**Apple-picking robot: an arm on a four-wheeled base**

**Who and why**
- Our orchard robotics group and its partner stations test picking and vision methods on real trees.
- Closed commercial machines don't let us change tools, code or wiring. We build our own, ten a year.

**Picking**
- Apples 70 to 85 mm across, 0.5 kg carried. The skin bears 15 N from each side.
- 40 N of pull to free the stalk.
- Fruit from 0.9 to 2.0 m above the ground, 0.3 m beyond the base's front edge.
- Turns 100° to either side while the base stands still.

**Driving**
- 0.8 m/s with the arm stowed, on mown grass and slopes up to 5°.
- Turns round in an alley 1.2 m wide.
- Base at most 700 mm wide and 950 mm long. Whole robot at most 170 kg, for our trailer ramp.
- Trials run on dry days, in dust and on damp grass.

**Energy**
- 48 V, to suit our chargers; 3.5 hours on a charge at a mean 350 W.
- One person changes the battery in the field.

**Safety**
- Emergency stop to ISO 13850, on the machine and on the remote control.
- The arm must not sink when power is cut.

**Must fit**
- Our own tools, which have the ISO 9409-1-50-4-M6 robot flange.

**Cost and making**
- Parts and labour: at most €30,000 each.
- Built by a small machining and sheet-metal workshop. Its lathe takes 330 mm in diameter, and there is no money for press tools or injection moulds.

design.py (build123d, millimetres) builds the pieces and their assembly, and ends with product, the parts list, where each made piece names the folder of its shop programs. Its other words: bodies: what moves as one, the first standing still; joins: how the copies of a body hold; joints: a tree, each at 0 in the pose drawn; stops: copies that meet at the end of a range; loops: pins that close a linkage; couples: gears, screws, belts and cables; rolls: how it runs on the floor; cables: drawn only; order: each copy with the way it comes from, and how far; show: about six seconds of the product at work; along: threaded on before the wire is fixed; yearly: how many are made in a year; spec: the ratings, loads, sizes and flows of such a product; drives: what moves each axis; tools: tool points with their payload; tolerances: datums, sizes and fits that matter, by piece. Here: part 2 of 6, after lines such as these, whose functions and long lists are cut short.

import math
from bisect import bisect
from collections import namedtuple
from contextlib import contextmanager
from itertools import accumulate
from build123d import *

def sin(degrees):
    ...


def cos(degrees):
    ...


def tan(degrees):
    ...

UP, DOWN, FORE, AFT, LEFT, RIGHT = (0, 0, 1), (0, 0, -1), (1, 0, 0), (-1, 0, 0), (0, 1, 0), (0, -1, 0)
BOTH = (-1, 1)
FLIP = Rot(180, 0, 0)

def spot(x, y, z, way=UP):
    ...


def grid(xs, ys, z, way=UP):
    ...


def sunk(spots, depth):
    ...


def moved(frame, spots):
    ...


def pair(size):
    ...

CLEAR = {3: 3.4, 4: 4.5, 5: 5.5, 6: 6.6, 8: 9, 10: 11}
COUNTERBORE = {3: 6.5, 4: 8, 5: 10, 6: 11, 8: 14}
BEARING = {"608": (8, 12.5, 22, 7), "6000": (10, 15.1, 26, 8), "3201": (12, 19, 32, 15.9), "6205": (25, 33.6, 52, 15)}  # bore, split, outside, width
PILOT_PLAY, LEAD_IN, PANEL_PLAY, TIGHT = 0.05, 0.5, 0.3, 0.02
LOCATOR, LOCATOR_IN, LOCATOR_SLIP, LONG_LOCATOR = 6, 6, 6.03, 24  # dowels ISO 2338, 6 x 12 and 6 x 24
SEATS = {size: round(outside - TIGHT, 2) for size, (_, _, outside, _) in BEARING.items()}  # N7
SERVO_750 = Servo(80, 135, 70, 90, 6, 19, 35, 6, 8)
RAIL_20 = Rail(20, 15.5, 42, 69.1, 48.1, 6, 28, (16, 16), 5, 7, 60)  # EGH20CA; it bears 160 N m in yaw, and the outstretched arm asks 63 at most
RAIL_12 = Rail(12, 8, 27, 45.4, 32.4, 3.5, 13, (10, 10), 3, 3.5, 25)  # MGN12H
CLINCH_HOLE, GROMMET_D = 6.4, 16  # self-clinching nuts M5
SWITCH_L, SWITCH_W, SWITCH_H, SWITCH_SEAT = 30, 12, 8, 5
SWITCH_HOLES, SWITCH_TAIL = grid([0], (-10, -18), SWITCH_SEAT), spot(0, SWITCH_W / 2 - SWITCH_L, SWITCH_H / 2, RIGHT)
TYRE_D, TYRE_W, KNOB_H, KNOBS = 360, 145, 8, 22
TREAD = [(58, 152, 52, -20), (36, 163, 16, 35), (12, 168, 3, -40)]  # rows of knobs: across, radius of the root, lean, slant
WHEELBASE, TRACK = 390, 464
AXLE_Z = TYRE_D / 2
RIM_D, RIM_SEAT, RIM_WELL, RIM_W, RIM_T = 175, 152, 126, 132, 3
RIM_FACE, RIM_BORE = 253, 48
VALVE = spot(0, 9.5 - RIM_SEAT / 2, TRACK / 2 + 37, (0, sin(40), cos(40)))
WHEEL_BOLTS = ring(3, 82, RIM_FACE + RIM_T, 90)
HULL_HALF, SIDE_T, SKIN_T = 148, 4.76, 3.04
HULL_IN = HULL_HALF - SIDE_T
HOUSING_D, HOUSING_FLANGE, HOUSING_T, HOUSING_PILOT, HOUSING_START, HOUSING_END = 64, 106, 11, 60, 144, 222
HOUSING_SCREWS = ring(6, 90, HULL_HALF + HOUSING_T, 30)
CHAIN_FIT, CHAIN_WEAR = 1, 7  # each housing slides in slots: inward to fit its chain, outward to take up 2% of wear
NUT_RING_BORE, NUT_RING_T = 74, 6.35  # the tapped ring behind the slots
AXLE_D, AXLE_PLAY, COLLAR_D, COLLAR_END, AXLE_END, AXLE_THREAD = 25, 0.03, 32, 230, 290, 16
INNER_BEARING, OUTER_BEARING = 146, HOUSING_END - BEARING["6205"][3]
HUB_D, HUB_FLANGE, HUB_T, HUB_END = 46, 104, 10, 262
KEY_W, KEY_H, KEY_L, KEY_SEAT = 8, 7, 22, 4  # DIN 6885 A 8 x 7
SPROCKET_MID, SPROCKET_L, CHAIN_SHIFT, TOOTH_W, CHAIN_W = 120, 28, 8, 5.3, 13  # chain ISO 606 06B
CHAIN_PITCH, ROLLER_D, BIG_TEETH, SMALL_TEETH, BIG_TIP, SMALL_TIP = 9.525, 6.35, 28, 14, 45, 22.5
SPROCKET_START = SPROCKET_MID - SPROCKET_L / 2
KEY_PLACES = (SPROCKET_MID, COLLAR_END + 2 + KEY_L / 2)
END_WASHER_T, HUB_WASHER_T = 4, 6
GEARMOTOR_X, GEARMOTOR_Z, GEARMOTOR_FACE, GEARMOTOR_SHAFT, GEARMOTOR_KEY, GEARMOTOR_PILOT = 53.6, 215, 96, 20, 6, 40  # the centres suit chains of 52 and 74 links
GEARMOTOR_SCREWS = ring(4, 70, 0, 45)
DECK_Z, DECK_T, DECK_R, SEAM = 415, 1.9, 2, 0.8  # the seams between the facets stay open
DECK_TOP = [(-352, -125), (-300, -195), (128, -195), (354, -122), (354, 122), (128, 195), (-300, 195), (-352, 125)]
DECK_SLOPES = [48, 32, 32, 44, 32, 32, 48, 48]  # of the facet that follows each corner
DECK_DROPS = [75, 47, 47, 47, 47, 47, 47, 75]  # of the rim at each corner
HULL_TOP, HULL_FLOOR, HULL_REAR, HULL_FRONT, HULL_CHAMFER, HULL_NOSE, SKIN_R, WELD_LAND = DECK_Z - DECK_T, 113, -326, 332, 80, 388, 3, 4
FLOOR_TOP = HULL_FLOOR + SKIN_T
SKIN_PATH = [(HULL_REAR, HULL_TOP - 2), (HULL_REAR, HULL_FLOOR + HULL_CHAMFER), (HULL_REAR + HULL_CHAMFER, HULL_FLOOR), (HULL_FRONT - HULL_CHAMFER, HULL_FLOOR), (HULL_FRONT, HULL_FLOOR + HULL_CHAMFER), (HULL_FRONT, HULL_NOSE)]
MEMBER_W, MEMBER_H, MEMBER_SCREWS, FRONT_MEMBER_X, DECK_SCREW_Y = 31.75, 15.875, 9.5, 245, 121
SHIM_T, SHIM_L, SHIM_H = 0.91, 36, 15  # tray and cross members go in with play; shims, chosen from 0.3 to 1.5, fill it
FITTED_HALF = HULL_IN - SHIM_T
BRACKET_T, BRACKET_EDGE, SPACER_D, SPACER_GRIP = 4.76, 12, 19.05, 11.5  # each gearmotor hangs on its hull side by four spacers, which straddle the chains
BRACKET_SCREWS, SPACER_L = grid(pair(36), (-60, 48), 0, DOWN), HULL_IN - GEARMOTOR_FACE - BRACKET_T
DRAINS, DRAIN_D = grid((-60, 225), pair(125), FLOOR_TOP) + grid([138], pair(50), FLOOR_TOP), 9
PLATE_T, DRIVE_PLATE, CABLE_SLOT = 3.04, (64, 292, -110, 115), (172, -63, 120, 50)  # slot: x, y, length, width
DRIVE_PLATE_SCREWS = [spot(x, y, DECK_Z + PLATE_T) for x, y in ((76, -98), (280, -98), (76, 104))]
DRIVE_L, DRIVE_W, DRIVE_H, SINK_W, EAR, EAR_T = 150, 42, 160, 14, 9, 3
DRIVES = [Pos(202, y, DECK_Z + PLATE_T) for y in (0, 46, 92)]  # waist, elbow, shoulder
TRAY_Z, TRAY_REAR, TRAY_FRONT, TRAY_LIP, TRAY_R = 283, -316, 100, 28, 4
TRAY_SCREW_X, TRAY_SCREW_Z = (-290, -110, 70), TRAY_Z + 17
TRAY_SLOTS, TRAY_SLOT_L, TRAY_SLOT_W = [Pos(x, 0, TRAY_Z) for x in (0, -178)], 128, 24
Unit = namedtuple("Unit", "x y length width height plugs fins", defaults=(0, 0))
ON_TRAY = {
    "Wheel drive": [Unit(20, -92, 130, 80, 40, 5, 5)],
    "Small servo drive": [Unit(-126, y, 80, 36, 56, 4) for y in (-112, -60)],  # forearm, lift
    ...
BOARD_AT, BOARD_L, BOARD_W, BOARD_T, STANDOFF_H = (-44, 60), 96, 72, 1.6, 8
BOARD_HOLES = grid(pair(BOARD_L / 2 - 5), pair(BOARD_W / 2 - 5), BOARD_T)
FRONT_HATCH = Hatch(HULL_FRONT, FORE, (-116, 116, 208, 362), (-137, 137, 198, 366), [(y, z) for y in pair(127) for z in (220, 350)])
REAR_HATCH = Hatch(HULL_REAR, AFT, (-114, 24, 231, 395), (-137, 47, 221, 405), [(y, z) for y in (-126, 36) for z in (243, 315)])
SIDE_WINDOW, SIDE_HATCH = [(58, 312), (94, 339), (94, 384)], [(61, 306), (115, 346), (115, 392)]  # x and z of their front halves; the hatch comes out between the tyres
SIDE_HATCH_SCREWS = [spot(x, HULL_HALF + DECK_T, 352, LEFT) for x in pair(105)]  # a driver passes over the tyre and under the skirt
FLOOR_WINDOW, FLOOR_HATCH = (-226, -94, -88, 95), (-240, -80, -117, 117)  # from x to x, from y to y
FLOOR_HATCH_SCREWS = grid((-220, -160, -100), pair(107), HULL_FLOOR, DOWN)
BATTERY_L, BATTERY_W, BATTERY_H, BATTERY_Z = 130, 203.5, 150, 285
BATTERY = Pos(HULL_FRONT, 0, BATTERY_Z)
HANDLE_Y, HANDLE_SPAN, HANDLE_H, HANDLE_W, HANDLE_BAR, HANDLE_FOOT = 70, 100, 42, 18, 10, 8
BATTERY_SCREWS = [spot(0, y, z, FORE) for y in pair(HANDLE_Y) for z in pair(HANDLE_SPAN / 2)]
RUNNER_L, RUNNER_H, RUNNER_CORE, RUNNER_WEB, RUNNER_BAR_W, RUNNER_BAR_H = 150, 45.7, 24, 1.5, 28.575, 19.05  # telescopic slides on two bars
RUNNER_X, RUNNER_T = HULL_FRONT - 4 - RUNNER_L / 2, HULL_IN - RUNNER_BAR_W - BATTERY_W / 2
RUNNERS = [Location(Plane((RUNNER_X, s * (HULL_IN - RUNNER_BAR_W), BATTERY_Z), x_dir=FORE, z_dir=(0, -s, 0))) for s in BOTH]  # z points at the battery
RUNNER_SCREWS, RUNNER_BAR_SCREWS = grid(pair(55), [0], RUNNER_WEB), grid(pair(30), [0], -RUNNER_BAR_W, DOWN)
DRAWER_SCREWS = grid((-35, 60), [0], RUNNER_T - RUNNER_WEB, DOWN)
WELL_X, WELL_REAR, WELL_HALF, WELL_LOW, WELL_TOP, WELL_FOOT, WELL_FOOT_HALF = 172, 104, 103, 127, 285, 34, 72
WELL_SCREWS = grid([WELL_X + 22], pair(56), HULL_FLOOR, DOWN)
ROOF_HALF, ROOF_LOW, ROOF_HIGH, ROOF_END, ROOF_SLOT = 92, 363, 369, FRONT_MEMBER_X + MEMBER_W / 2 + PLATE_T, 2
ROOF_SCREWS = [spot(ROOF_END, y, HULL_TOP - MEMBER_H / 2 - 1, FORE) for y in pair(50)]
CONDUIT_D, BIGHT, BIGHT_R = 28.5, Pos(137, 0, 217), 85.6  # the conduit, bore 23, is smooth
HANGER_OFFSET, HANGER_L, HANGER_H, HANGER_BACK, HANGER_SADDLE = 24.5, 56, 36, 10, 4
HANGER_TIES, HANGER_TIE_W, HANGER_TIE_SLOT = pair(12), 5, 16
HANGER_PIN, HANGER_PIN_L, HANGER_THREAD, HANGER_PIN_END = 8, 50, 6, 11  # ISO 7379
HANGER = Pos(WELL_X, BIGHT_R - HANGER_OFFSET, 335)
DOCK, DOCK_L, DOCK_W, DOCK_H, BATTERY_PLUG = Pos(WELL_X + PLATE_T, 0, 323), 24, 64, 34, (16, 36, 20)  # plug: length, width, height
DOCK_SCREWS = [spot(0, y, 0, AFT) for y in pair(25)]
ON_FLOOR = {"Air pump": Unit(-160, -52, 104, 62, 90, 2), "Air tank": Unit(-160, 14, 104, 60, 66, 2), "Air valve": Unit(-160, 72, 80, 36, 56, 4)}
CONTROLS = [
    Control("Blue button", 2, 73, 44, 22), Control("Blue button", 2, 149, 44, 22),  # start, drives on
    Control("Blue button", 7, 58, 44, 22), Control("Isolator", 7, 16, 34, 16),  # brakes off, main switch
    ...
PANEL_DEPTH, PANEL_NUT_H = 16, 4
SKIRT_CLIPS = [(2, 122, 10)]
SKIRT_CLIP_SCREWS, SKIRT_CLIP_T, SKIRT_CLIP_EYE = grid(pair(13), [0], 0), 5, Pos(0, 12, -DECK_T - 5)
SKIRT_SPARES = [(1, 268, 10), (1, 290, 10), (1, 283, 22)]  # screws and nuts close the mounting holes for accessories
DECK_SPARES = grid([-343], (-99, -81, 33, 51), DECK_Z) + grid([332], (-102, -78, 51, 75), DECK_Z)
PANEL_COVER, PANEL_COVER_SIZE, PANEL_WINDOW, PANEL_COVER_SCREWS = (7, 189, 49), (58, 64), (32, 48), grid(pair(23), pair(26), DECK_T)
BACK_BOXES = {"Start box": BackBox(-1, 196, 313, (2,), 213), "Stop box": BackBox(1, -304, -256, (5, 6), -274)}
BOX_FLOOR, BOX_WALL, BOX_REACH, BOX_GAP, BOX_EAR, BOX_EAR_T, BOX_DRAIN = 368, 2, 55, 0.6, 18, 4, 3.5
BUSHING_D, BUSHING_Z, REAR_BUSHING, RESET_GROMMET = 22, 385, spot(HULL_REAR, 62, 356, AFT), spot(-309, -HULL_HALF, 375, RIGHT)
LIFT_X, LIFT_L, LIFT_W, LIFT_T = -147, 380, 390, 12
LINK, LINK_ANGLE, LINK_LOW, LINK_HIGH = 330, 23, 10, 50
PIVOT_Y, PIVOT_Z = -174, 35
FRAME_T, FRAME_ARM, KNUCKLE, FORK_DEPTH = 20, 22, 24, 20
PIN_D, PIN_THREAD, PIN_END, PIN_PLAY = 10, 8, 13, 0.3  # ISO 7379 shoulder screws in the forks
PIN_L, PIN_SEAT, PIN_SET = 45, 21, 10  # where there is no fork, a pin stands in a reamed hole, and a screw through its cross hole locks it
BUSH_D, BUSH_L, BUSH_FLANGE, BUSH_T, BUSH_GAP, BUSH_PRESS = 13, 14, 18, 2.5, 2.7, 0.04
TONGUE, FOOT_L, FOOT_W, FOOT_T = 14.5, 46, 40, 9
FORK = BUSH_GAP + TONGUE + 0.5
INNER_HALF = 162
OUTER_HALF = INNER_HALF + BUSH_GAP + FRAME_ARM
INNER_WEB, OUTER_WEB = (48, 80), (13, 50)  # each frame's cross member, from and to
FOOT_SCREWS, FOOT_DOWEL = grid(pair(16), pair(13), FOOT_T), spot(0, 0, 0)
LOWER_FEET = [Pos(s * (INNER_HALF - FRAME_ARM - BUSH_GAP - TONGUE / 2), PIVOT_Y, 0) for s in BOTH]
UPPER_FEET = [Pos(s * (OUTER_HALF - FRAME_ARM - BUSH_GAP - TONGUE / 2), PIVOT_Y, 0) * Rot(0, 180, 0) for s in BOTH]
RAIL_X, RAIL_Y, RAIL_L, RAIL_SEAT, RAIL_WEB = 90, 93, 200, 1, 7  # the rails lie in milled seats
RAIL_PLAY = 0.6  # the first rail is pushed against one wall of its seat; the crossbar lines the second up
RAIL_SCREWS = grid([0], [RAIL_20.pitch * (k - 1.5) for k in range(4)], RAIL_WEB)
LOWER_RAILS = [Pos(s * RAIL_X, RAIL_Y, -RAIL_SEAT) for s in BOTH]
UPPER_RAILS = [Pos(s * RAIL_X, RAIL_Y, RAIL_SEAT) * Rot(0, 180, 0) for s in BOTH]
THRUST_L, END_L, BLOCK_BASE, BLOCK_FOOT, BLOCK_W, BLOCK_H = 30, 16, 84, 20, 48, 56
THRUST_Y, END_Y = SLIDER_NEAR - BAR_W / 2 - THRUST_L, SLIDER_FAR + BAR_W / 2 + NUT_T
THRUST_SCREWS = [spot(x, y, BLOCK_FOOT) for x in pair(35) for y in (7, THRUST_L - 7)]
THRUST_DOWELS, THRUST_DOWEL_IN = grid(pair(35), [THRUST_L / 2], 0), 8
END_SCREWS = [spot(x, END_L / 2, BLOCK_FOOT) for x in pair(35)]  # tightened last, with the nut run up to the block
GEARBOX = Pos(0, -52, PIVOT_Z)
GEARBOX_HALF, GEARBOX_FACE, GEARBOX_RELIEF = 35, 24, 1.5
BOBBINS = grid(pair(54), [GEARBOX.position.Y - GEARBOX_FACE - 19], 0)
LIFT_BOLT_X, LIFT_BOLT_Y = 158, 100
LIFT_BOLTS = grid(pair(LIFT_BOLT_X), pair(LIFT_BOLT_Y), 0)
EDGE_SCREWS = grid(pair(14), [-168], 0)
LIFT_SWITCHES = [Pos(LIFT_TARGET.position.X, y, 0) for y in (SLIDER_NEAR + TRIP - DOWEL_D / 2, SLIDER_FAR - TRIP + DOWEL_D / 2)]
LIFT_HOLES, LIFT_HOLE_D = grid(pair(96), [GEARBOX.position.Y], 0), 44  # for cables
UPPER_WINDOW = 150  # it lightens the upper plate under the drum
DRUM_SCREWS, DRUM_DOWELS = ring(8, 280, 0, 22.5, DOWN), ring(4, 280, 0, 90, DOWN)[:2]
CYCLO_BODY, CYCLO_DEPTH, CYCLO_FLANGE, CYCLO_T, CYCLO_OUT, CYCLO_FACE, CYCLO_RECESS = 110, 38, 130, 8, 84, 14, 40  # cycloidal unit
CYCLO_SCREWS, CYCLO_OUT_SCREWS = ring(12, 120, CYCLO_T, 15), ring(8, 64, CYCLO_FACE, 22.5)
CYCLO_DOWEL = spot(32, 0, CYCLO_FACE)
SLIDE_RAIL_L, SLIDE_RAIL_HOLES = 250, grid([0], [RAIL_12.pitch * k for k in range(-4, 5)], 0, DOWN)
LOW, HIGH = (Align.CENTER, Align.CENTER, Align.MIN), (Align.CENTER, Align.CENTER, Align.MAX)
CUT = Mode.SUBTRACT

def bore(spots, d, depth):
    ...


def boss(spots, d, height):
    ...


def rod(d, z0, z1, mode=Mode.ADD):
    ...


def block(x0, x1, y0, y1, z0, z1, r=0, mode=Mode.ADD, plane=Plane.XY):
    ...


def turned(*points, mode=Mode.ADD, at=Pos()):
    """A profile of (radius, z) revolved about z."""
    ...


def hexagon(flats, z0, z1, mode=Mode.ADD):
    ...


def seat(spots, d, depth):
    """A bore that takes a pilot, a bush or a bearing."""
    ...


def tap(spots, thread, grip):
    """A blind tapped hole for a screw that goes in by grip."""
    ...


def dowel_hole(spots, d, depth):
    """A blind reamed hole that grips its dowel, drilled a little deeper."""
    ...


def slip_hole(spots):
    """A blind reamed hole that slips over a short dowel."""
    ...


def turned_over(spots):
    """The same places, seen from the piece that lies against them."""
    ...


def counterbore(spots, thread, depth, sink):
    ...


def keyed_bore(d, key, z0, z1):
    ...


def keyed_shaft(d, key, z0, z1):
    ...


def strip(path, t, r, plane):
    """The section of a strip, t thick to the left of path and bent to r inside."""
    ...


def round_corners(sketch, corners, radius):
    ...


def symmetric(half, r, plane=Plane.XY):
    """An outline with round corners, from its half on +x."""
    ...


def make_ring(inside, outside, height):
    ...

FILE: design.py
def make_cycloid_case():
    """Pin ring and main bearings' outer race of a cycloidal unit; it bolts down on z = 0."""
    with BuildPart() as case:
        a, out = (CYCLO_BODY - PILOT_PLAY) / 2, CYCLO_OUT / 2 + 0.03
        turned((out, -CYCLO_DEPTH), (a, -CYCLO_DEPTH), (a, 0), (CYCLO_FLANGE / 2, 0), (CYCLO_FLANGE / 2, CYCLO_T), (out, CYCLO_T), (out, 2.05), (48.03, 2.05), (48.03, -32.05), (out, -32.05))
        bore(CYCLO_SCREWS, CLEAR[5], CYCLO_T)
    return case.part


def make_cycloid_output():
    with BuildPart() as output:
        r = CYCLO_OUT / 2
        turned((17.03, -CYCLO_DEPTH), (r, -CYCLO_DEPTH), (r, -32), (48, -32), (48, 2), (r, 2), (r, CYCLO_FACE), (CYCLO_RECESS / 2, CYCLO_FACE), (CYCLO_RECESS / 2, CYCLO_FACE - 4), (0, CYCLO_FACE - 4), (0, -4), (17.03, -4),
               (17.03, -11.97), (21.03, -11.97), (21.03, -28.03), (17.03, -28.03))
        bore(CYCLO_OUT_SCREWS, 8, 17)
        bore([CYCLO_DOWEL], LOCATOR_SLIP, LOCATOR_IN + 1)
    return output.part


def make_cycloid_input():
    with BuildPart() as shaft:
        rod(34, -CYCLO_DEPTH - 4, -5)
        rod(42, -28, -12)
        keyed_bore(SERVO_750.shaft, SERVO_750.key, -CYCLO_DEPTH - 4, -14)
    return shaft.part


def rail_section(rail, grow=0):
    w, h = rail.width / 2 + grow, rail.height
    side = [(w, 0), (w, h - 4.5 - grow), (w - 1.5, h - 3), (w, h - 1.5 + grow), (w, h + grow)]
    with BuildSketch(Plane.XZ) as outline:
        Polygon(*side, *[(-x, z) for x, z in side[::-1]], align=None)
    return outline.sketch


def guide_holes(rail):
    return grid(pair(rail.holes[0]), pair(rail.holes[1]), rail.top)


def make_guide_block(rail):
    with BuildPart() as guide:
        block(-rail.block_w / 2, rail.block_w / 2, -rail.steel_l / 2, rail.steel_l / 2, rail.under, rail.top)
        block(0.3 - rail.block_w / 2, rail.block_w / 2 - 0.3, -rail.block_l / 2, rail.block_l / 2, rail.under, rail.top - 0.3, 1)  # end caps
        extrude(rail_section(rail, 0.03), rail.block_l / 2, both=True, mode=CUT)
        bore(guide_holes(rail), rail.thread, rail.tapped)
    return guide.part


def make_lift_rail():
    with BuildPart() as rail:
        extrude(rail_section(RAIL_20), RAIL_L / 2, both=True)
        bore(RAIL_SCREWS, 6, RAIL_WEB)
        bore(turned_over(RAIL_SCREWS), 9.5, RAIL_20.height)
    return rail.part


def make_slide_rail():
    with BuildPart() as rail:
        extrude(rail_section(RAIL_12), SLIDE_RAIL_L / 2, both=True)
        bore(SLIDE_RAIL_HOLES, 4, RAIL_12.height)
    return rail.part


# ================================================================ Wheels
def make_tyre():
    mid, half, crown, bead = TRACK / 2, TYRE_W / 2, TYRE_D / 2 - KNOB_H, RIM_SEAT / 2 - 1.6
    with BuildSketch(Plane.XZ) as carcass:
        for t, mode in ((0, Mode.ADD), (8, CUT)):
            heel = RIM_W / 2 - RIM_T - t
            wall = [(RIM_D / 2 + 1, heel), (118, half - t), (150 - 0.6 * t, half - 7 - 0.6 * t), (crown - 7 - t, 42 - 0.4 * t)]
            with BuildLine():
                Spline(*[(r, mid + z) for r, z in wall], (crown - t, mid), *[(r, mid - z) for r, z in wall[::-1]])
                Polyline((wall[0][0], mid + heel), (bead - t, mid + heel), (bead - t, mid - heel), (wall[0][0], mid - heel))
            make_face(mode=mode)
    knobs = []
    for row, (across, radius, lean, slant) in enumerate(TREAD + [(-a, r, -b, -c) for a, r, b, c in TREAD[::-1]]):
        with BuildPart() as knob:
            with BuildSketch(Plane((radius, 0, mid + across), x_dir=LEFT, z_dir=(cos(lean), 0, sin(lean)))):
                SlotOverall(26, 14, rotation=slant)
            extrude(amount=KNOB_H + 4)
            rod(TYRE_D, 0, TRACK, Mode.INTERSECT)
        knobs += [Rot(0, 0, 360 / KNOBS * (k + 0.25 + row % 2 / 2)) * knob.part for k in range(KNOBS)]
    with BuildPart() as tyre:
        revolve(carcass.sketch, Axis.Z)
        add(knobs)
    return tyre.part


def make_rim():
    mid, half, seat_r, well = TRACK / 2, RIM_W / 2, RIM_SEAT / 2, RIM_WELL / 2
    outside = [(well, 30), (seat_r, 41), (seat_r, half - RIM_T), (RIM_D / 2, half - RIM_T), (RIM_D / 2, half)]
    inside = [(seat_r + 1, half), (seat_r - RIM_T, half - 4), (seat_r - RIM_T, 42.5), (well - RIM_T, 31.5)]
    side = outside + inside
    with BuildPart() as rim:
        turned(*[(r, mid + z) for r, z in side], *[(r, mid - z) for r, z in side[::-1]])
        turned((RIM_BORE / 2, RIM_FACE), (well - 1, RIM_FACE), (well - 1, RIM_FACE + RIM_T), (RIM_BORE / 2, RIM_FACE + RIM_T))
        bore(WHEEL_BOLTS, CLEAR[8], RIM_T)
        bore(sunk([VALVE], -3), 8, 8)
    return rim.part


def make_valve():
    with BuildPart() as valve:
        turned((0, -7), (5.5, -7), (5.5, -4), (4.1, -4), (4.1, 0.8), (6, 0.8), (4.5, 9), (4.5, 17), (0, 17))
    return valve.part


def make_axle():
    r, fit, neck = AXLE_D / 2, (AXLE_D - AXLE_PLAY) / 2, AXLE_THREAD / 2
    start, step = SPROCKET_START + 0.5, HUB_END - 5
    with BuildPart() as axle:
        turned((0, start), (fit - 1, start), (fit, start + 1), (fit, INNER_BEARING - 2), (r + 0.005, INNER_BEARING - 1), (r + 0.005, HOUSING_END), (COLLAR_D / 2, HOUSING_END), (COLLAR_D / 2, COLLAR_END),
               (fit, COLLAR_END), (fit, step - 1), (fit - 1, step), (6.4, step), (6.4, step + 4), (neck, step + 4), (neck, AXLE_END - 1.5), (neck - 1.5, AXLE_END), (0, AXLE_END))
        with BuildSketch(Plane.YZ.offset(r - KEY_SEAT)):
            with Locations(*[(0, z) for z in KEY_PLACES]):
                SlotOverall(KEY_L, KEY_W - TIGHT, rotation=90)
        extrude(amount=KEY_H, mode=CUT)
        tap([spot(0, 0, start, DOWN)], 6, 9)
    return axle.part


def make_key(shaft, width, height, length, depth):
    with BuildPart() as key:
        with BuildSketch(Plane.YZ.offset(shaft / 2 - depth)):
            SlotOverall(length, width, rotation=90)
        extrude(amount=height)
    return key.part


def make_axle_housing():
    outside, width = SEATS["6205"], BEARING["6205"][3]
    a, b, c, p = outside / 2, HOUSING_D / 2, HOUSING_FLANGE / 2, (HOUSING_PILOT - PILOT_PLAY) / 2
    with BuildPart() as housing:
        turned((a + LEAD_IN, HOUSING_START), (p - LEAD_IN, HOUSING_START), (p, HOUSING_START + LEAD_IN), (p, HULL_HALF), (c, HULL_HALF), (c, HULL_HALF + HOUSING_T), (b, HULL_HALF + HOUSING_T),
               (b, HOUSING_END - 1), (b - 1, HOUSING_END), (a + LEAD_IN, HOUSING_END), (a, HOUSING_END - LEAD_IN), (a, OUTER_BEARING), (a - 3, OUTER_BEARING),
               (a - 3, INNER_BEARING + width + 0.3), (a, INNER_BEARING + width + 0.3), (a, HOUSING_START + LEAD_IN))
        bore(HOUSING_SCREWS, CLEAR[6], HOUSING_T)
    return housing.part


def make_nut_ring():
    with BuildPart() as nuts:
        rod(HOUSING_FLANGE, 0, NUT_RING_T)
        rod(NUT_RING_BORE, 0, NUT_RING_T, CUT)
        bore(sunk(HOUSING_SCREWS, HULL_HALF + HOUSING_T - NUT_RING_T), 6, NUT_RING_T)
    return nuts.part


def make_axle_spacer(length):
    return make_ring(AXLE_D + 0.3, 31.75, length)


def make_end_washer():
    return make_ring(CLEAR[6], 34, END_WASHER_T)


def make_hub():
    r, face = HUB_D / 2, RIM_FACE - HUB_T
    with BuildPart() as hub:
        turned((0, COLLAR_END), (r, COLLAR_END), (r, face), (HUB_FLANGE / 2, face), (HUB_FLANGE / 2, RIM_FACE), (RIM_BORE / 2 - 0.2, RIM_FACE), (RIM_BORE / 2 - 0.2, HUB_END - 1), (r - 0.2, HUB_END), (0, HUB_END))
        seat([spot(0, 0, COLLAR_END, DOWN)], AXLE_D, HUB_END - COLLAR_END)
        keyed_bore(AXLE_D, KEY_W, COLLAR_END, HUB_END)
        bore(sunk(WHEEL_BOLTS, RIM_T), 8, HUB_T)
    return hub.part


def teeth(count, tip, z):
    with BuildSketch(Plane.XY.offset(z)) as wheel:
        Circle(tip)
        with PolarLocations(CHAIN_PITCH / 2 / sin(180 / count) + 2, count):
            SlotCenterToCenter(4, ROLLER_D + 0.2, mode=CUT)
    extrude(wheel.sketch, TOOTH_W / 2, both=True)


def make_axle_sprocket():
    with BuildPart() as sprocket:
        teeth(BIG_TEETH, BIG_TIP, CHAIN_SHIFT)
        rod(48, -SPROCKET_L / 2, SPROCKET_L / 2)
        keyed_bore(AXLE_D, KEY_W, -SPROCKET_L / 2, SPROCKET_L / 2)
    return sprocket.part


TWIN_SET_SCREW = spot(-GEARMOTOR_SHAFT / 2 - 5, 0, 0, AFT)


def make_twin_sprocket():
    with BuildPart() as sprocket:
        for side in BOTH:
            teeth(SMALL_TEETH, SMALL_TIP, side * CHAIN_SHIFT)
        rod(30, -SPROCKET_L / 2, SPROCKET_L / 2)
        keyed_bore(GEARMOTOR_SHAFT, GEARMOTOR_KEY, -SPROCKET_L / 2, SPROCKET_L / 2)
        bore(sunk([TWIN_SET_SCREW], -2), 5, 9)
    return sprocket.part


def make_chain(span):
    """A closed roller chain from the small sprocket at the origin to the big one on +x."""
    slope = math.degrees(math.asin((BIG_TIP - SMALL_TIP) / span))

    def loop(grow, half, mode):
        a, b = SMALL_TIP + grow, BIG_TIP + grow
        with BuildSketch() as outline:
            with BuildLine():
                small, big = [(-a * sin(slope), s * a * cos(slope)) for s in BOTH], [(span - b * sin(slope), s * b * cos(slope)) for s in BOTH]
                ThreePointArc(small[0], (-a, 0), small[1])
                Line(small[1], big[1])
                ThreePointArc(big[1], (span + b, 0), big[0])
                Line(big[0], small[0])
            make_face()
        extrude(outline.sketch, half, both=True, mode=mode)

    with BuildPart() as chain:
        loop(2, CHAIN_W / 2, Mode.ADD)
        loop(0.02, TOOTH_W / 2 + 0.3, CUT)
        loop(-6, CHAIN_W / 2, CUT)
    return chain.part


GEARMOTOR_PLUG = spot(0, 48, -100, LEFT)


def make_gearmotor():
    with BuildPart() as case:
        rod(80, -56, 0)
        block(-40, 40, -40, 40, -168, -56, 9)
        rod(72, -2 * GEARMOTOR_FACE, -168)
        rod(GEARMOTOR_PILOT - 0.2, 0, 4)
        block(-14, 14, 38, 48, -112, -88, 2)
        bore(GEARMOTOR_SCREWS, 6, 14)
        rod(GEARMOTOR_SHAFT + 0.06, -45, 4, CUT)
        rod(50.2, -40.1, -19.9, CUT)
    return case.part


def make_gearmotor_shaft():
    with BuildPart() as shaft:
        rod(50, -40, -20)
        keyed_shaft(GEARMOTOR_SHAFT, GEARMOTOR_KEY, -20, SPROCKET_MID + SPROCKET_L / 2 - GEARMOTOR_FACE)
    return shaft.part


def make_motor_bracket():
    """In the gearmotor's frame."""
    low, high = BRACKET_SCREWS[0].position, BRACKET_SCREWS[-1].position
    with BuildPart() as bracket:
        block(low.X - BRACKET_EDGE, high.X + BRACKET_EDGE, low.Y - BRACKET_EDGE, high.Y + BRACKET_EDGE, 0, BRACKET_T, 8)
        rod(GEARMOTOR_PILOT + 0.1, 0, BRACKET_T, CUT)
        bore(sunk(GEARMOTOR_SCREWS, -BRACKET_T), CLEAR[6], BRACKET_T)
        bore(BRACKET_SCREWS, CLEAR[8], BRACKET_T)
    return bracket.part


def make_motor_spacer():
    with BuildPart() as spacer:
        rod(SPACER_D, 0, SPACER_L)
        tap([spot(0, 0, 0, DOWN), spot(0, 0, SPACER_L)], 8, SPACER_GRIP)
    return spacer.part


# ================================================================ Hull and deck
SIDES = {"right": Rot(0, 0, 180), "left": Pos()}  # the right side is the left one, turned about
MEMBER_X = (LIFT_X - LIFT_BOLT_X, LIFT_X + LIFT_BOLT_X, FRONT_MEMBER_X)
MEMBER_Z = HULL_TOP - MEMBER_H / 2


def axle_frame(x):
    return Pos(x, 0, AXLE_Z) * Rot(-90, 0, 0) * Rot(0, 0, 180)


def gearmotor_frame(side):
    return SIDES[side] * Pos(GEARMOTOR_X, GEARMOTOR_FACE, GEARMOTOR_Z) * Rot(-90, 0, 0) * Rot(0, 0, 180)


def spacer_screws(side):
    """On the outside of that hull side."""
    return moved(gearmotor_frame(side), turned_over(sunk(BRACKET_SCREWS, HULL_HALF - GEARMOTOR_FACE)))


def ears(unit, z=EAR_T):
    return grid(pair(unit.length / 2 + EAR / 2), [0], z)


def hatch_screws(hatch, out):
    return sunk([spot(hatch.x, y, z, hatch.way) for y, z in hatch.screws], -out)


def tray_screws(half):
    return [spot(x, s * half, TRAY_SCREW_Z, (0, s, 0)) for s in BOTH for x in TRAY_SCREW_X]


def box_bushing(box):
    return spot(box.bushing, box.side * HULL_HALF, BUSHING_Z, (0, box.side, 0))


def box_screws(box):
    return [spot(x, box.side * (HULL_HALF + BOX_EAR_T), BOX_FLOOR + BOX_EAR / 2, (0, box.side, 0)) for x in (box.rear - BOX_EAR / 2, box.front + BOX_EAR / 2)]


def side_clamps(hand):
    """The holes by which a hull side is screwed to the mill's table."""
    return [spot(s.position.X, s.position.Z, 0) for s in tray_screws(0)[:2] + moved(RUNNERS[0], RUNNER_BAR_SCREWS) + spacer_screws(hand)]


def make_hull_side(hand):
    """It lies flat: its x and y are the robot's x and z."""
    rear, front, low = HULL_REAR - WELD_LAND, HULL_FRONT + WELD_LAND, HULL_FLOOR - WELD_LAND

    def flat(spots):
        return [spot(s.position.X, s.position.Z, SIDE_T) for s in spots]

    with BuildPart() as side:
        with BuildSketch():
            Polygon((rear, HULL_TOP), (rear, low + HULL_CHAMFER + 2), (rear + HULL_CHAMFER + 2, low), (front - HULL_CHAMFER - 2, low), (front, low + HULL_CHAMFER + 2), (front, HULL_NOSE), (FRONT_MEMBER_X + 17, HULL_TOP), align=None)
            with Locations(*[(x, AXLE_Z) for x in pair((WHEELBASE + CHAIN_WEAR - CHAIN_FIT) / 2)]):
                SlotCenterToCenter(CHAIN_FIT + CHAIN_WEAR, HOUSING_PILOT + 0.3, mode=CUT)
                with Locations(*[(s.position.X, s.position.Y) for s in HOUSING_SCREWS]):
                    SlotCenterToCenter(CHAIN_FIT + CHAIN_WEAR, CLEAR[6], mode=CUT)
        extrude(amount=SIDE_T)
        bore(flat(spacer_screws(hand)), CLEAR[8], SIDE_T)
        bore(grid([x + dx for x in MEMBER_X for dx in pair(MEMBER_SCREWS)], [MEMBER_Z], SIDE_T), CLEAR[6], SIDE_T)
        bore(grid(TRAY_SCREW_X, [TRAY_SCREW_Z], SIDE_T) + flat(moved(RUNNERS[0], RUNNER_BAR_SCREWS)), CLEAR[5] + 0.5, SIDE_T)
        box = BACK_BOXES["Stop box" if hand == "left" else "Start box"]
        bore(flat([box_bushing(box)]), BUSHING_D, SIDE_T)
        bore(flat(box_screws(box)), CLEAR[4] + 0.3, SIDE_T)
        if hand == "left":
            extrude(symmetric(SIDE_WINDOW, 8), SIDE_T, UP, mode=CUT)
            bore(flat(SIDE_HATCH_SCREWS), 5, SIDE_T)
        else:
            bore(flat([RESET_GROMMET]), GROMMET_D, SIDE_T)
    return side.part

def make_hull_skin():
    with BuildPart() as skin:
        extrude(strip(SKIN_PATH, SKIN_T, SKIN_R, Plane.XZ), HULL_IN, both=True)
        block(*FLOOR_WINDOW, HULL_FLOOR, FLOOR_TOP, 4, CUT)
        bore(FLOOR_HATCH_SCREWS, CLINCH_HOLE, SKIN_T)
        bore(DRAINS, DRAIN_D, SKIN_T)
        bore(WELL_SCREWS, CLEAR[5] + 1, SKIN_T)
        bore([REAR_BUSHING], BUSHING_D, SKIN_T)
        for hatch in (FRONT_HATCH, REAR_HATCH):
            block(*hatch.window, hatch.x - SKIN_T, hatch.x + SKIN_T, 4, CUT, Plane.YZ)
            bore(hatch_screws(hatch, 0), CLINCH_HOLE, SKIN_T)
    return skin.part


def make_front_hatch():
    with BuildPart() as hatch:
        block(*FRONT_HATCH.plate, HULL_FRONT, HULL_FRONT + SKIN_T, 6, plane=Plane.YZ)
        bore(hatch_screws(FRONT_HATCH, SKIN_T), CLEAR[5] + 0.5, SKIN_T)
        bore(moved(BATTERY, sunk(BATTERY_SCREWS, -SKIN_T)), CLEAR[6] + 0.4, SKIN_T)
    return hatch.part


def make_rear_hatch():
    y0, y1, z0, z1 = REAR_HATCH.window
    with BuildPart() as hatch:
        block(*REAR_HATCH.plate, HULL_REAR - SKIN_T, HULL_REAR, 6, plane=Plane.YZ)
        bore(hatch_screws(REAR_HATCH, SKIN_T), CLEAR[5] + 0.5, SKIN_T)
        with BuildSketch(Plane.YZ.offset(HULL_REAR)):  # vents; the warm air leaves over the nose
            with Locations(((y0 + y1) / 2, (z0 + z1) / 2)), GridLocations(1, 14, 1, 8):
                SlotOverall(110, 5)
        extrude(amount=-SKIN_T, mode=CUT)
    return hatch.part


def make_side_hatch():
    with BuildPart() as hatch:
        extrude(symmetric(SIDE_HATCH, 6, Plane.XZ.offset(-HULL_HALF)), DECK_T, LEFT)
        bore(SIDE_HATCH_SCREWS, CLEAR[5] + 0.5, DECK_T)
    return hatch.part


def make_floor_hatch():
    x0, x1, *_ = FLOOR_WINDOW
    with BuildPart() as hatch:
        block(*FLOOR_HATCH, HULL_FLOOR - SKIN_T, HULL_FLOOR, 6)
        bore(sunk(FLOOR_HATCH_SCREWS, -SKIN_T), CLEAR[5] + 0.5, SKIN_T)
        bore([s for u in ON_FLOOR.values() for s in moved(Pos(u.x, u.y, HULL_FLOOR), ears(u, 0))], 3, SKIN_T)
        bore(grid((x0 + 8, x1 - 8), [-20], HULL_FLOOR), DRAIN_D, SKIN_T)
    return hatch.part


def make_handle():
    """It stands on z = 0, and the battery's screws pass through its feet."""
    half, leg = HANDLE_SPAN / 2 + HANDLE_W / 2, HANDLE_SPAN / 2 - HANDLE_W / 2
    with BuildPart() as handle:
        with BuildSketch(Plane.XZ) as outline:
            Rectangle(2 * half, HANDLE_H, align=(Align.CENTER, Align.MIN))
            Rectangle(2 * leg, HANDLE_H - HANDLE_BAR, align=(Align.CENTER, Align.MIN), mode=CUT)
            round_corners(outline, [(x, HANDLE_H) for x in pair(half)], 16)
            round_corners(outline, [(x, HANDLE_H - HANDLE_BAR) for x in pair(leg)], 8)
        extrude(amount=HANDLE_W / 2, both=True)
        counterbore(grid(pair(HANDLE_SPAN / 2), [0], HANDLE_H), 6, HANDLE_H, HANDLE_H - HANDLE_FOOT)
    return handle.part


def make_runner_bar():
    with BuildPart() as bar:
        block(-RUNNER_L / 2, RUNNER_L / 2, -RUNNER_BAR_H / 2, RUNNER_BAR_H / 2, -RUNNER_BAR_W, 0)
        tap(sunk(RUNNER_SCREWS, RUNNER_WEB), 4, 8.5)
        tap(RUNNER_BAR_SCREWS, 5, 11.5)
    return bar.part


def make_runner():
    """The fixed and the middle member of a telescopic slide as one; balls, end stop and release lever are left off"""
    with BuildPart() as runner:
        block(-RUNNER_L / 2, RUNNER_L / 2, -RUNNER_H / 2, RUNNER_H / 2, 0, RUNNER_T - 1)
        block(-RUNNER_L / 2, RUNNER_L / 2, -RUNNER_CORE / 2 - 0.05, RUNNER_CORE / 2 + 0.05, RUNNER_WEB, RUNNER_T, mode=CUT)
        bore(RUNNER_SCREWS, CLEAR[4], RUNNER_WEB)
    return runner.part


def make_drawer_member():
    with BuildPart() as member:
        block(-RUNNER_L / 2, RUNNER_L / 2, -RUNNER_CORE / 2, RUNNER_CORE / 2, 5, RUNNER_T)
        block(-RUNNER_L / 2, RUNNER_L / 2, 2 - RUNNER_CORE / 2, RUNNER_CORE / 2 - 2, 5, RUNNER_T - RUNNER_WEB, mode=CUT)
        bore(DRAWER_SCREWS, CLEAR[4], RUNNER_WEB)
    return member.part


def make_cable_well():
    face = WELL_X + PLATE_T
    with BuildPart() as well:
        extrude(strip([(WELL_REAR, -WELL_HALF), (face, -WELL_HALF), (face, WELL_HALF), (WELL_REAR, WELL_HALF)], PLATE_T, TRAY_R, Plane.XY.offset(WELL_LOW)), WELL_TOP - WELL_LOW, UP)
        extrude(strip([(WELL_X, WELL_LOW + 10), (WELL_X, FLOOR_TOP), (WELL_X + WELL_FOOT, FLOOR_TOP)], PLATE_T, TRAY_R, Plane.XZ), WELL_FOOT_HALF, both=True)
        extrude(strip([(face, WELL_TOP - 10), (face, ROOF_LOW), (ROOF_END, ROOF_HIGH), (ROOF_END, HULL_TOP - 1)], PLATE_T, TRAY_R, Plane.XZ), ROOF_HALF, both=True)
        with BuildSketch(*[Plane(s.position, x_dir=UP, z_dir=FORE) for s in ROOF_SCREWS]):
            SlotCenterToCenter(ROOF_SLOT, CLEAR[5] + 0.5)
        extrude(amount=-PLATE_T, mode=CUT)
        bore(sunk(WELL_SCREWS, SKIN_T), CLINCH_HOLE, PLATE_T)
        bore(moved(DOCK, sunk(DOCK_SCREWS, -PLATE_T)), CLEAR[4], PLATE_T)
        bore([HANGER * spot(0, 0, 0, AFT)], HANGER_THREAD + 0.2, PLATE_T)
    return well.part


def make_conduit_hanger():
    """It swings about x, behind the wall at x = 0."""
    reach = HANGER_OFFSET - CONDUIT_D / 2 + HANGER_SADDLE
    with BuildPart() as hanger:
        block(-HANGER_BACK, reach, -HANGER_H / 2, HANGER_H / 2, -HANGER_L, -PIN_PLAY, 3, plane=Plane.YZ)
        bore(grid([BIGHT.position.X - WELL_X + x for x in pair((CONDUIT_D + 1) / 2)], [HANGER_OFFSET], HANGER_H / 2), CONDUIT_D, HANGER_H)
        bore([spot(-HANGER_L, 0, 0, AFT)], HANGER_PIN + 0.5, HANGER_L)
        bore([spot(-HANGER_L, 0, 0, AFT)], COUNTERBORE[HANGER_PIN], HANGER_L - HANGER_PIN_L + PIN_PLAY)
        for z in HANGER_TIES:
            bore([spot(-HANGER_L, 0, z, AFT)], HANGER_TIE_W, HANGER_L)
            block(-HANGER_TIE_SLOT, 0, 0, reach, z - HANGER_TIE_W / 2, z + HANGER_TIE_W / 2, mode=CUT)
    return hanger.part


def make_shim():
    """It hangs on one screw or two, by slots that open toward -y."""
    with BuildPart() as shim:
        with BuildSketch():
            RectangleRounded(SHIM_L, SHIM_H, 1)
            with Locations(*[(x, -SHIM_H / 2) for x in pair(MEMBER_SCREWS)]):
                SlotCenterToCenter(SHIM_H, 7, rotation=90, mode=CUT)
        extrude(amount=SHIM_T)
    return shim.part


def make_snap_bushing():
    r = BUSHING_D / 2
    with BuildPart() as bushing:
        turned((r - 2, -7), (r - 0.6, -7), (r + 0.02, -6), (r + 0.02, 0), (r + 2, 0), (r + 2, 1.5), (r - 1, 1.5), (r - 2, 0.5))
    return bushing.part


def make_cross_member(thread, xs, spread):
    with BuildPart() as member:
        Box(MEMBER_W, 2 * FITTED_HALF, MEMBER_H)
        bore(grid(xs, pair(spread), MEMBER_H / 2), thread, MEMBER_H)
        tap([spot(x, s * FITTED_HALF, 0, (0, s, 0)) for s in BOTH for x in pair(MEMBER_SCREWS)], 6, 10.5)
    return member.part


def make_front_cross_member():
    with BuildPart() as member:
        add(make_cross_member(5, pair(MEMBER_SCREWS), DECK_SCREW_Y))
        tap(moved(Pos(-FRONT_MEMBER_X, 0, -MEMBER_Z), sunk(ROOF_SCREWS, PLATE_T)), 5, 9)
    return member.part


def facet(k):
    """The outer face of the deck's k-th facet: x runs back along its top edge, y down the slope."""
    a, b, slope = Vector(DECK_TOP[k]), Vector(DECK_TOP[(k + 1) % 8]), DECK_SLOPES[k]
    along = (a - b).normalized()
    return Plane(b + Vector(0, 0, DECK_Z), x_dir=along, z_dir=Vector(-along.Y * sin(slope), along.X * sin(slope), cos(slope)))


def deck_corner(k, reach):
    """The point beyond the k-th corner that stands out from each of its two edges by reach(slope)."""
    m, n = [Vector(facet(j).z_dir.X, facet(j).z_dir.Y).normalized() for j in ((k - 1) % 8, k)]
    p, q, det = reach(DECK_SLOPES[k - 1]), reach(DECK_SLOPES[k]), m.cross(n).Z
    return Vector(DECK_TOP[k]) + Vector((p * n.Y - q * m.Y) / det, (q * m.X - p * n.X) / det)


def on_facet(k, along, down):
    return Location(facet(k)) * Pos(along, down, 0)


def control_spot(control):
    return on_facet(control.facet, control.along, control.down)


def cable_slot(z, depth):
    x, y, length, width = CABLE_SLOT
    block(x - length / 2, x + length / 2, y - width / 2, y + width / 2, z - depth, z, 12, CUT)


DECK_SCREWS = grid([FRONT_MEMBER_X + x for x in pair(MEMBER_SCREWS)], pair(DECK_SCREW_Y), DECK_Z)
ON_SKIRT, ON_PANEL = [on_facet(*place) for place in SKIRT_CLIPS], on_facet(*PANEL_COVER)
SPARE_SCREWS = DECK_SPARES + [on_facet(*place) for place in SKIRT_SPARES]


def make_deck():
    def setback(slope):
        return (DECK_R + DECK_T) * tan(slope / 2)

    top = [deck_corner(k, lambda slope: -setback(slope)) + Vector(0, 0, DECK_Z) for k in range(8)]
    rim = [deck_corner(k, lambda slope: DECK_DROPS[k] / tan(slope)) + Vector(0, 0, DECK_Z - DECK_DROPS[k]) for k in range(8)]
    with BuildPart() as deck:
        with BuildSketch(Plane.XY.offset(DECK_Z)):
            Polygon(*[(p.X, p.Y) for p in top], align=None)
        extrude(amount=-DECK_T)
        for k, slope in enumerate(DECK_SLOPES):
            face, back = facet(k), setback(slope)
            b, a, low_b, low_a = [face.to_local_coords(p) for p in (top[(k + 1) % 8], top[k], rim[(k + 1) % 8], rim[k])]
            x0, x1 = b.X + SEAM, a.X - SEAM
            with BuildSketch(face):
                Polygon((x0, back), (x1, back), (low_a.X - SEAM, low_a.Y), (low_b.X + SEAM, low_b.Y), align=None)
            extrude(amount=-DECK_T)
            with BuildSketch(Plane(face.from_local_coords((x0, back, 0)), x_dir=face.x_dir, z_dir=-face.y_dir)):
                Rectangle(x1 - x0, DECK_T, align=(Align.MIN, Align.MAX))
            revolve(axis=Axis(face.from_local_coords((0, back, -DECK_R - DECK_T)), face.x_dir), revolution_arc=slope)
        for control in CONTROLS:
            bore([control_spot(control)], control.thread + PANEL_PLAY, DECK_T)
        on_deck = Pos(LIFT_X, 0, DECK_Z)
        bore(moved(on_deck, LIFT_BOLTS), CLEAR[10] + 1, DECK_T)
        bore(moved(on_deck, EDGE_SCREWS), CLEAR[6] + 0.4, DECK_T)
        bore(DECK_SCREWS, CLEAR[5] + 0.3, DECK_T)
        bore([at * s for at in ON_SKIRT for s in SKIRT_CLIP_SCREWS], CLEAR[4], DECK_T)
        bore(SPARE_SCREWS + moved(ON_PANEL, sunk(PANEL_COVER_SCREWS, DECK_T)), CLEAR[4], DECK_T)
        with BuildSketch(Plane(ON_PANEL)):
            RectangleRounded(*PANEL_WINDOW, 4)
        extrude(amount=-DECK_T, mode=CUT)
        bore(moved(on_deck, LIFT_HOLES), LIFT_HOLE_D + 6, DECK_T)
        bore(sunk(DRIVE_PLATE_SCREWS, PLATE_T), CLEAR[5], DECK_T)
        bore(sunk(DRIVE_SCREWS, EAR_T + PLATE_T), 8, DECK_T)
        cable_slot(DECK_Z, DECK_T)
    return deck.part


def make_panel_cover():
    """It opens on the rear bushing and the plugs of the rear controls."""
    with BuildPart() as cover:
        with BuildSketch():
            RectangleRounded(*PANEL_COVER_SIZE, 4)
        extrude(amount=DECK_T)
        bore(PANEL_COVER_SCREWS, CLEAR[4], DECK_T)
    return cover.part


def make_back_box(box):
    """A trough that is open toward the hull's side and the deck."""
    face, wall = facet(box.facets[0]), box.side * HULL_HALF
    out = Vector(face.z_dir.X, face.z_dir.Y).normalized()
    with BuildPart() as trough:
        block(box.rear - BOX_EAR, box.front + BOX_EAR, *sorted((wall, wall + box.side * BOX_EAR_T)), BOX_FLOOR, BOX_FLOOR + BOX_EAR)
        for inset, mode in ((0, Mode.ADD), (BOX_WALL, CUT)):
            ends = (box.rear + inset, box.front - inset)
            far = [(x, (face.origin.dot(out) + BOX_REACH - inset - x * out.X) / out.Y) for x in ends]
            with BuildSketch(Plane.XY.offset(BOX_FLOOR + inset)) as plan:
                Polygon(*[(x, wall) for x in ends], *far[::-1], align=None)
                round_corners(plan, far, 6 - inset)
            extrude(amount=HULL_TOP - BOX_GAP - BOX_FLOOR, dir=UP, mode=mode)
        for k in box.facets:
            split(bisect_by=facet(k).offset(-DECK_T - BOX_GAP), keep=Keep.BOTTOM)
        bore(box_screws(box), CLEAR[4] + 0.5, BOX_EAR_T)
        bore([spot((box.rear + box.front) / 2, wall + box.side * BOX_EAR_T, BOX_FLOOR, DOWN)], BOX_DRAIN, BOX_WALL)
    return trough.part


def make_skirt_clip():
    """It lies under the sheet, whose top is z = 0."""
    eye = SKIRT_CLIP_EYE.position
    with BuildPart() as clip:
        block(-18, 18, -4.5, 4.5, -DECK_T - SKIRT_CLIP_T, -DECK_T, 4)
        block(-4, 4, 0, eye.Y + 5, eye.Z - 5, -DECK_T)
        bore([spot(4, eye.Y, eye.Z, FORE)], 5, 8)
        bore(sunk(SKIRT_CLIP_SCREWS, DECK_T), 4, SKIRT_CLIP_T)
    return clip.part


DRIVE = Unit(0, 0, DRIVE_L, DRIVE_W, DRIVE_H)
DRIVE_SCREWS = [at * s for at in DRIVES for s in ears(DRIVE)]


def make_drive_plate():
    with BuildPart() as plate:
        block(*DRIVE_PLATE, DECK_Z, DECK_Z + PLATE_T, 4)
        bore(DRIVE_PLATE_SCREWS, CLEAR[5], PLATE_T)
        bore(sunk(DRIVE_SCREWS, EAR_T), 3, PLATE_T)
        cable_slot(DECK_Z + PLATE_T, PLATE_T)
    return plate.part


def make_edge_trim(length, width, r, depth, grip=0.3):
    """It lines a slot whose top is z = 0."""
    with BuildPart() as trim:
        for grow, z0, z1, mode in ((grip, -depth, 0, Mode.ADD), (2, 0, 2, Mode.ADD), (-2, -depth, 2, CUT)):
            block(-length / 2 - grow, length / 2 + grow, -width / 2 - grow, width / 2 + grow, z0, z1, r + grow, mode)
    return trim.part


def make_tray():
    low, half = TRAY_Z - PLATE_T, FITTED_HALF
    with BuildPart() as tray:
        extrude(strip([(-half, low + TRAY_LIP), (-half, low), (half, low), (half, low + TRAY_LIP)], PLATE_T, TRAY_R, Plane.YZ.offset(TRAY_REAR)), TRAY_FRONT - TRAY_REAR)
        bore(tray_screws(half), CLINCH_HOLE, PLATE_T)
        bore([s for units in ON_TRAY.values() for u in units for s in moved(Pos(u.x, u.y, TRAY_Z), ears(u, 0))], 3, PLATE_T)
        bore(moved(Pos(*BOARD_AT, TRAY_Z - BOARD_T), BOARD_HOLES), 4.2, PLATE_T)
        for at in TRAY_SLOTS:
            block(-TRAY_SLOT_L / 2, TRAY_SLOT_L / 2, -TRAY_SLOT_W / 2, TRAY_SLOT_W / 2, -PLATE_T, 0, 6, CUT, Plane(at))
    return tray.part


# ================================================================ Electrics and air
def terminals(unit):
    """The plugs on a unit's top."""
    return grid([unit.length * ((k + 0.5) / unit.plugs - 0.5) for k in range(unit.plugs)], [0], unit.height)


def foot(unit):
    block(-unit.length / 2 - EAR, unit.length / 2 + EAR, -min(unit.width / 2, 14), min(unit.width / 2, 14), 0, EAR_T, 2)
    bore(ears(unit), CLEAR[3], EAR_T)


def make_unit(unit):
    """A boxed unit with two ears, and its plugs on top."""
    with BuildPart() as box:
        foot(unit)
        block(-unit.length / 2, unit.length / 2, -unit.width / 2, unit.width / 2, 0, unit.height - 7, 3)
        with Locations(*terminals(unit)):
            Box(min(16, unit.length / unit.plugs - 2), 12, 7, align=HIGH)
        for k in range(unit.fins):
            for y in pair(unit.width / 2 - 3 - 5 * k):
                block(-unit.length / 2 + 4, unit.length / 2 - 4, y - 1, y + 1, unit.height - 7, unit.height - 1)
    return box.part


def make_air_pump():
    unit = ON_FLOOR["Air pump"]
    with BuildPart() as pump:
        foot(unit)
        block(-unit.length / 2, unit.length / 2, -18, 18, 0, 12, 3)
        boss([spot(-unit.length / 2, 0, 34, FORE)], 54, unit.length)
        block(4, unit.length / 2, -unit.width / 2, unit.width / 2, 6, unit.height - 10, 8)
        boss(sunk(terminals(unit), 35), 12, 35)
    return pump.part


def make_air_tank():
    unit = ON_FLOOR["Air tank"]
    with BuildPart() as tank:
        boss([spot(-unit.length / 2, 0, 30, FORE)], unit.width - 4, unit.length)
        fillet(tank.edges().filter_by(GeomType.CIRCLE), 14)
        foot(unit)
        block(-34, 34, -10, 10, 0, 8)
        boss(sunk(terminals(unit), 14), 12, 14)
    return tank.part


BATTERY_SIDE_SCREWS = [BATTERY.inverse() * at * s for at in RUNNERS for s in sunk(DRAWER_SCREWS, RUNNER_WEB)]
DOCK_LEADS = [spot(14, DOCK_W / 2, z, LEFT) for z in (9, 0, -9)]  # plus, minus, charge


def make_battery():
    """Its steel case has threaded inserts in front and at the sides, and a plug behind."""
    length, width, height = BATTERY_PLUG
    with BuildPart() as battery:
        block(-BATTERY_W / 2, BATTERY_W / 2, -BATTERY_H / 2, BATTERY_H / 2, -BATTERY_L, 0, 6, plane=Plane.YZ)
        with Locations((-BATTERY_L - length / 2, 0, DOCK.position.Z - BATTERY_Z)):
            Box(length, width, height)
        bore(BATTERY_SCREWS, 6, 12)
        bore(BATTERY_SIDE_SCREWS, 4, 10)
    return battery.part


def make_battery_socket():
    """Its contacts float 2 each way, and a lead-in finds the plug; contacts and lip seal are left off"""
    length, width, height = BATTERY_PLUG
    with BuildPart() as socket:
        along_x(0, DOCK_L, DOCK_W / 2, DOCK_H / 2, 3)
        along_x(DOCK_L - length, DOCK_L, width / 2 + 2, height / 2 + 2, 2, CUT)
        bore(DOCK_SCREWS, 4, 10)
    return socket.part


DRIVE_PLUGS = grid((22, 42, 62), [5], DRIVE_H + 22)  # encoder, bus in, bus out
DRIVE_TERMINALS = [spot(DRIVE_L / 2 + 4, 13, z, FORE) for z in (62, 40)]  # motor, supply
DRIVE_BRAKE = [spot(36, y, DRIVE_H + 3, FORE) for y in (-15, -10)]  # the brake's supply: out to the next drive, in


def make_servo_drive():
    with BuildPart() as drive:
        block(-DRIVE_L / 2, DRIVE_L / 2, SINK_W - DRIVE_W / 2, DRIVE_W / 2, 0, DRIVE_H, 2)
        block(-DRIVE_L / 2 - EAR, DRIVE_L / 2 + EAR, SINK_W - DRIVE_W / 2, 14, 0, EAR_T)
        bore(ears(DRIVE), CLEAR[3], EAR_T)
        block(-40, 4, -3, 15, DRIVE_H - 1, DRIVE_H, mode=CUT)
        block(8, DRIVE_BRAKE[0].position.X, -18, -6, DRIVE_H - 3, DRIVE_H + 7)
        with Locations(*DRIVE_PLUGS):
            Box(15, 20, 22, align=HIGH)
        with Locations(*DRIVE_TERMINALS):
            Box(14, 14, 4, align=HIGH)
    return drive.part


def make_heat_sink():
    with BuildPart() as sink:
        block(-DRIVE_L / 2, DRIVE_L / 2, SINK_W - DRIVE_W / 2 - 3, SINK_W - DRIVE_W / 2, 0, DRIVE_H - 4)
        with Locations(*[(0, (SINK_W - DRIVE_W) / 2, 14 * k) for k in range(12)]):
            Box(DRIVE_L, SINK_W, 2, align=LOW)
        block(DRIVE_L / 2 - 4, DRIVE_L / 2, -DRIVE_W / 2, SINK_W - DRIVE_W / 2, 0, DRIVE_H - 4)
    return sink.part


def make_board():
    with BuildPart() as board:
        Box(BOARD_L, BOARD_W, BOARD_T, align=LOW)
        bore(BOARD_HOLES, 3.2, BOARD_T)
    return board.part


def make_control(thread, *head):
    """A panel part: its threaded barrel goes down from z = 0, and head is the profile above."""
    with BuildPart() as control:
        turned((0, -PANEL_DEPTH), (thread / 2, -PANEL_DEPTH), (thread / 2, 0), *head)
    return control.part


def make_blue_button():
    return make_control(22, (14.5, 0), (14.5, 8), (12.5, 10), (11, 10), (11, 12), (0, 13))


def make_reset_button():
    return make_control(16, (11, 0), (11, 5), (9, 8), (6.5, 8), (6.5, 12), (0, 12.5))


def make_panel_socket(thread):
    r = thread / 2
    return make_control(thread, (r + 2, 0), (r + 2, 3), (r, 3), (r, 7), (0, 7))


def make_stop_button():
    return make_control(22, (15, 0), (15, 10), (9, 10), (9, 18), (20, 18), (20, 25), (14, 30), (0, 31))


def make_isolator():
    with BuildPart() as switch:
        add(make_control(16, (11, 0), (11, 4), (9, 6), (0, 6)))
        block(-2.5, 2.5, -10, 10, 6, 15, 2)
    return switch.part


def make_antenna():
    knee = Vector(0, 0, 26)
    upright = Vector(0, -sin(DECK_SLOPES[7]), cos(DECK_SLOPES[7]))
    with BuildPart() as antenna:
        add(make_control(12, (8, 0), (8, 3), (5.5, 3), (5.5, knee.Z), (0, knee.Z)))
        with Locations(knee):
            Sphere(6.5)
        turned((0, 0), (6, 0), (5.5, 100), (3.8, 112), (3.5, 146), (0, 148), at=spot(*knee, upright))
    return antenna.part


def make_panel_nut(thread):
    with BuildPart() as nut:
        hexagon(thread + 4, 0, PANEL_NUT_H)
        rod(thread, 0, PANEL_NUT_H, CUT)
    return nut.part


# ================================================================ Lift
def rail_seats(rails):
    half = (RAIL_20.width + RAIL_PLAY) / 2
    for at, shift in zip(rails, (RAIL_PLAY / 2, 0)):
        block(shift - half, shift + half, -RAIL_L / 2 - 8, RAIL_L / 2 + 20, 0, RAIL_SEAT, 7, CUT, Plane(at))


def make_lower_plate():
    with BuildPart() as plate:
        block(-LIFT_L / 2, LIFT_L / 2, -LIFT_W / 2, LIFT_W / 2, -LIFT_T, 0, 3)
        bore(LIFT_BOLTS, CLEAR[10], LIFT_T)
        bore(EDGE_SCREWS, CLEAR[6], LIFT_T)
        bore(LIFT_HOLES, LIFT_HOLE_D, LIFT_T)
        bore(sunk([at * s for at in LOWER_FEET for s in FOOT_SCREWS], FOOT_T), 6, LIFT_T)
        bore(sunk(moved(Pos(0, THRUST_Y, 0), THRUST_SCREWS) + moved(Pos(0, END_Y, 0), END_SCREWS), BLOCK_FOOT), 6, LIFT_T)
        dowel_hole([at * FOOT_DOWEL for at in LOWER_FEET], LOCATOR, LOCATOR_IN)
        dowel_hole(moved(Pos(0, THRUST_Y, 0), THRUST_DOWELS), LOCATOR, THRUST_DOWEL_IN)
        rail_seats(LOWER_RAILS)
        bore(sunk([at * s for at in LOWER_RAILS for s in RAIL_SCREWS], RAIL_WEB), 5, LIFT_T)
        tap(sunk([at * s for at in LIFT_SWITCHES for s in SWITCH_HOLES], SWITCH_SEAT), 3, 7)
        block(-GEARBOX_HALF, GEARBOX_HALF, *[GEARBOX.position.Y + y for y in pair(GEARBOX_FACE)], -GEARBOX_RELIEF, 0, 7, CUT)
        bore(BOBBINS, 5, LIFT_T)
    return plate.part


def make_upper_plate():
    with BuildPart() as plate:
        block(-LIFT_L / 2, LIFT_L / 2, -LIFT_W / 2, LIFT_W / 2, 0, LIFT_T, 3)
        bore(sunk([at * s for at in UPPER_FEET for s in FOOT_SCREWS], FOOT_T), 6, LIFT_T)
        dowel_hole([at * FOOT_DOWEL for at in UPPER_FEET] + turned_over(sunk(DRUM_DOWELS, LIFT_T)), LOCATOR, LOCATOR_IN)
        rail_seats(UPPER_RAILS)
        bore(sunk([at * s for at in UPPER_RAILS for s in RAIL_SCREWS], RAIL_WEB), 5, LIFT_T)
        bore(DRUM_SCREWS, CLEAR[6], LIFT_T)
        rod(UPPER_WINDOW, 0, LIFT_T, CUT)
    return plate.part


FRAME_LOCKS = grid(pair(INNER_HALF - PIN_SET), [LINK / 2], FRAME_T / 2)


def lock_holes(spots, through):
    """For a screw across a pin: clear on its way in, and tapped beyond the pin."""
    bore(spots, CLEAR[4], through / 2)
    bore(turned_over(sunk(spots, through)), 4, through / 2)


def make_frame(half, web, bushed):
    """A scissor frame: two arms and a cross member, with forked knuckles at y = 0."""
    arm, fork, r = half - FRAME_ARM, half - FRAME_ARM - FORK, FRAME_T / 2
    side = [(fork - KNUCKLE, web[0]), (fork - KNUCKLE, -r), (fork, -r), (fork, FORK_DEPTH), (arm, FORK_DEPTH), (arm, -r), (half, -r), (half, LINK + r), (arm, LINK + r), (arm, web[1])]
    with BuildPart() as frame:
        with BuildSketch() as outline:
            Polygon(*side, *[(-x, y) for x, y in side[::-1]], align=None)
            round_corners(outline, [(s * side[k][0], side[k][1]) for s in BOTH for k in (0, 3, 4, 9)], 6.5)
        extrude(amount=r, both=True)
        with BuildSketch(Plane.YZ):
            SlotCenterPoint((LINK / 2, 0), (LINK, 0), FRAME_T)
        extrude(amount=half, both=True, mode=Mode.INTERSECT)
        for s in BOTH:
            bore([spot(s * half, 0, 0, (s, 0, 0))], PIN_D, FRAME_ARM)
            bore([spot(s * fork, 0, 0, (s, 0, 0))], PIN_THREAD, KNUCKLE)
            bore([spot(s * half, LINK / 2, 0, (s, 0, 0))], BUSH_D if bushed else PIN_D, FRAME_ARM)
            bore([spot(s * half, LINK, 0, (s, 0, 0))], BUSH_D, FRAME_ARM)
        if not bushed:
            lock_holes(FRAME_LOCKS, FRAME_T)
    return frame.part


def make_inner_frame():
    return make_frame(INNER_HALF, INNER_WEB, False)


def make_outer_frame():
    return make_frame(OUTER_HALF, OUTER_WEB, True)


def make_pivot_bracket():
    with BuildPart() as bracket:
        block(-FOOT_L / 2, FOOT_L / 2, -FOOT_W / 2, FOOT_W / 2, 0, FOOT_T, 3)
        with BuildSketch(Plane.YZ):
            Rectangle(FRAME_T, PIVOT_Z, align=(Align.CENTER, Align.MIN))
            with Locations((0, PIVOT_Z)):
                Circle(FRAME_T / 2)
        extrude(amount=TONGUE / 2, both=True)
        bore([spot(TONGUE / 2, 0, PIVOT_Z, FORE)], BUSH_D, TONGUE)
        bore(FOOT_SCREWS, CLEAR[6], FOOT_T)
        slip_hole([FOOT_DOWEL * FLIP])
    return bracket.part


def make_pivot_bush():
    a, b = PIN_D / 2 + 0.01, (BUSH_D + BUSH_PRESS) / 2
    with BuildPart() as bush:
        turned((a, -BUSH_L), (b - LEAD_IN, -BUSH_L), (b, LEAD_IN - BUSH_L), (b, 0), (BUSH_FLANGE / 2, 0), (BUSH_FLANGE / 2, BUSH_T), (a, BUSH_T))
    return bush.part
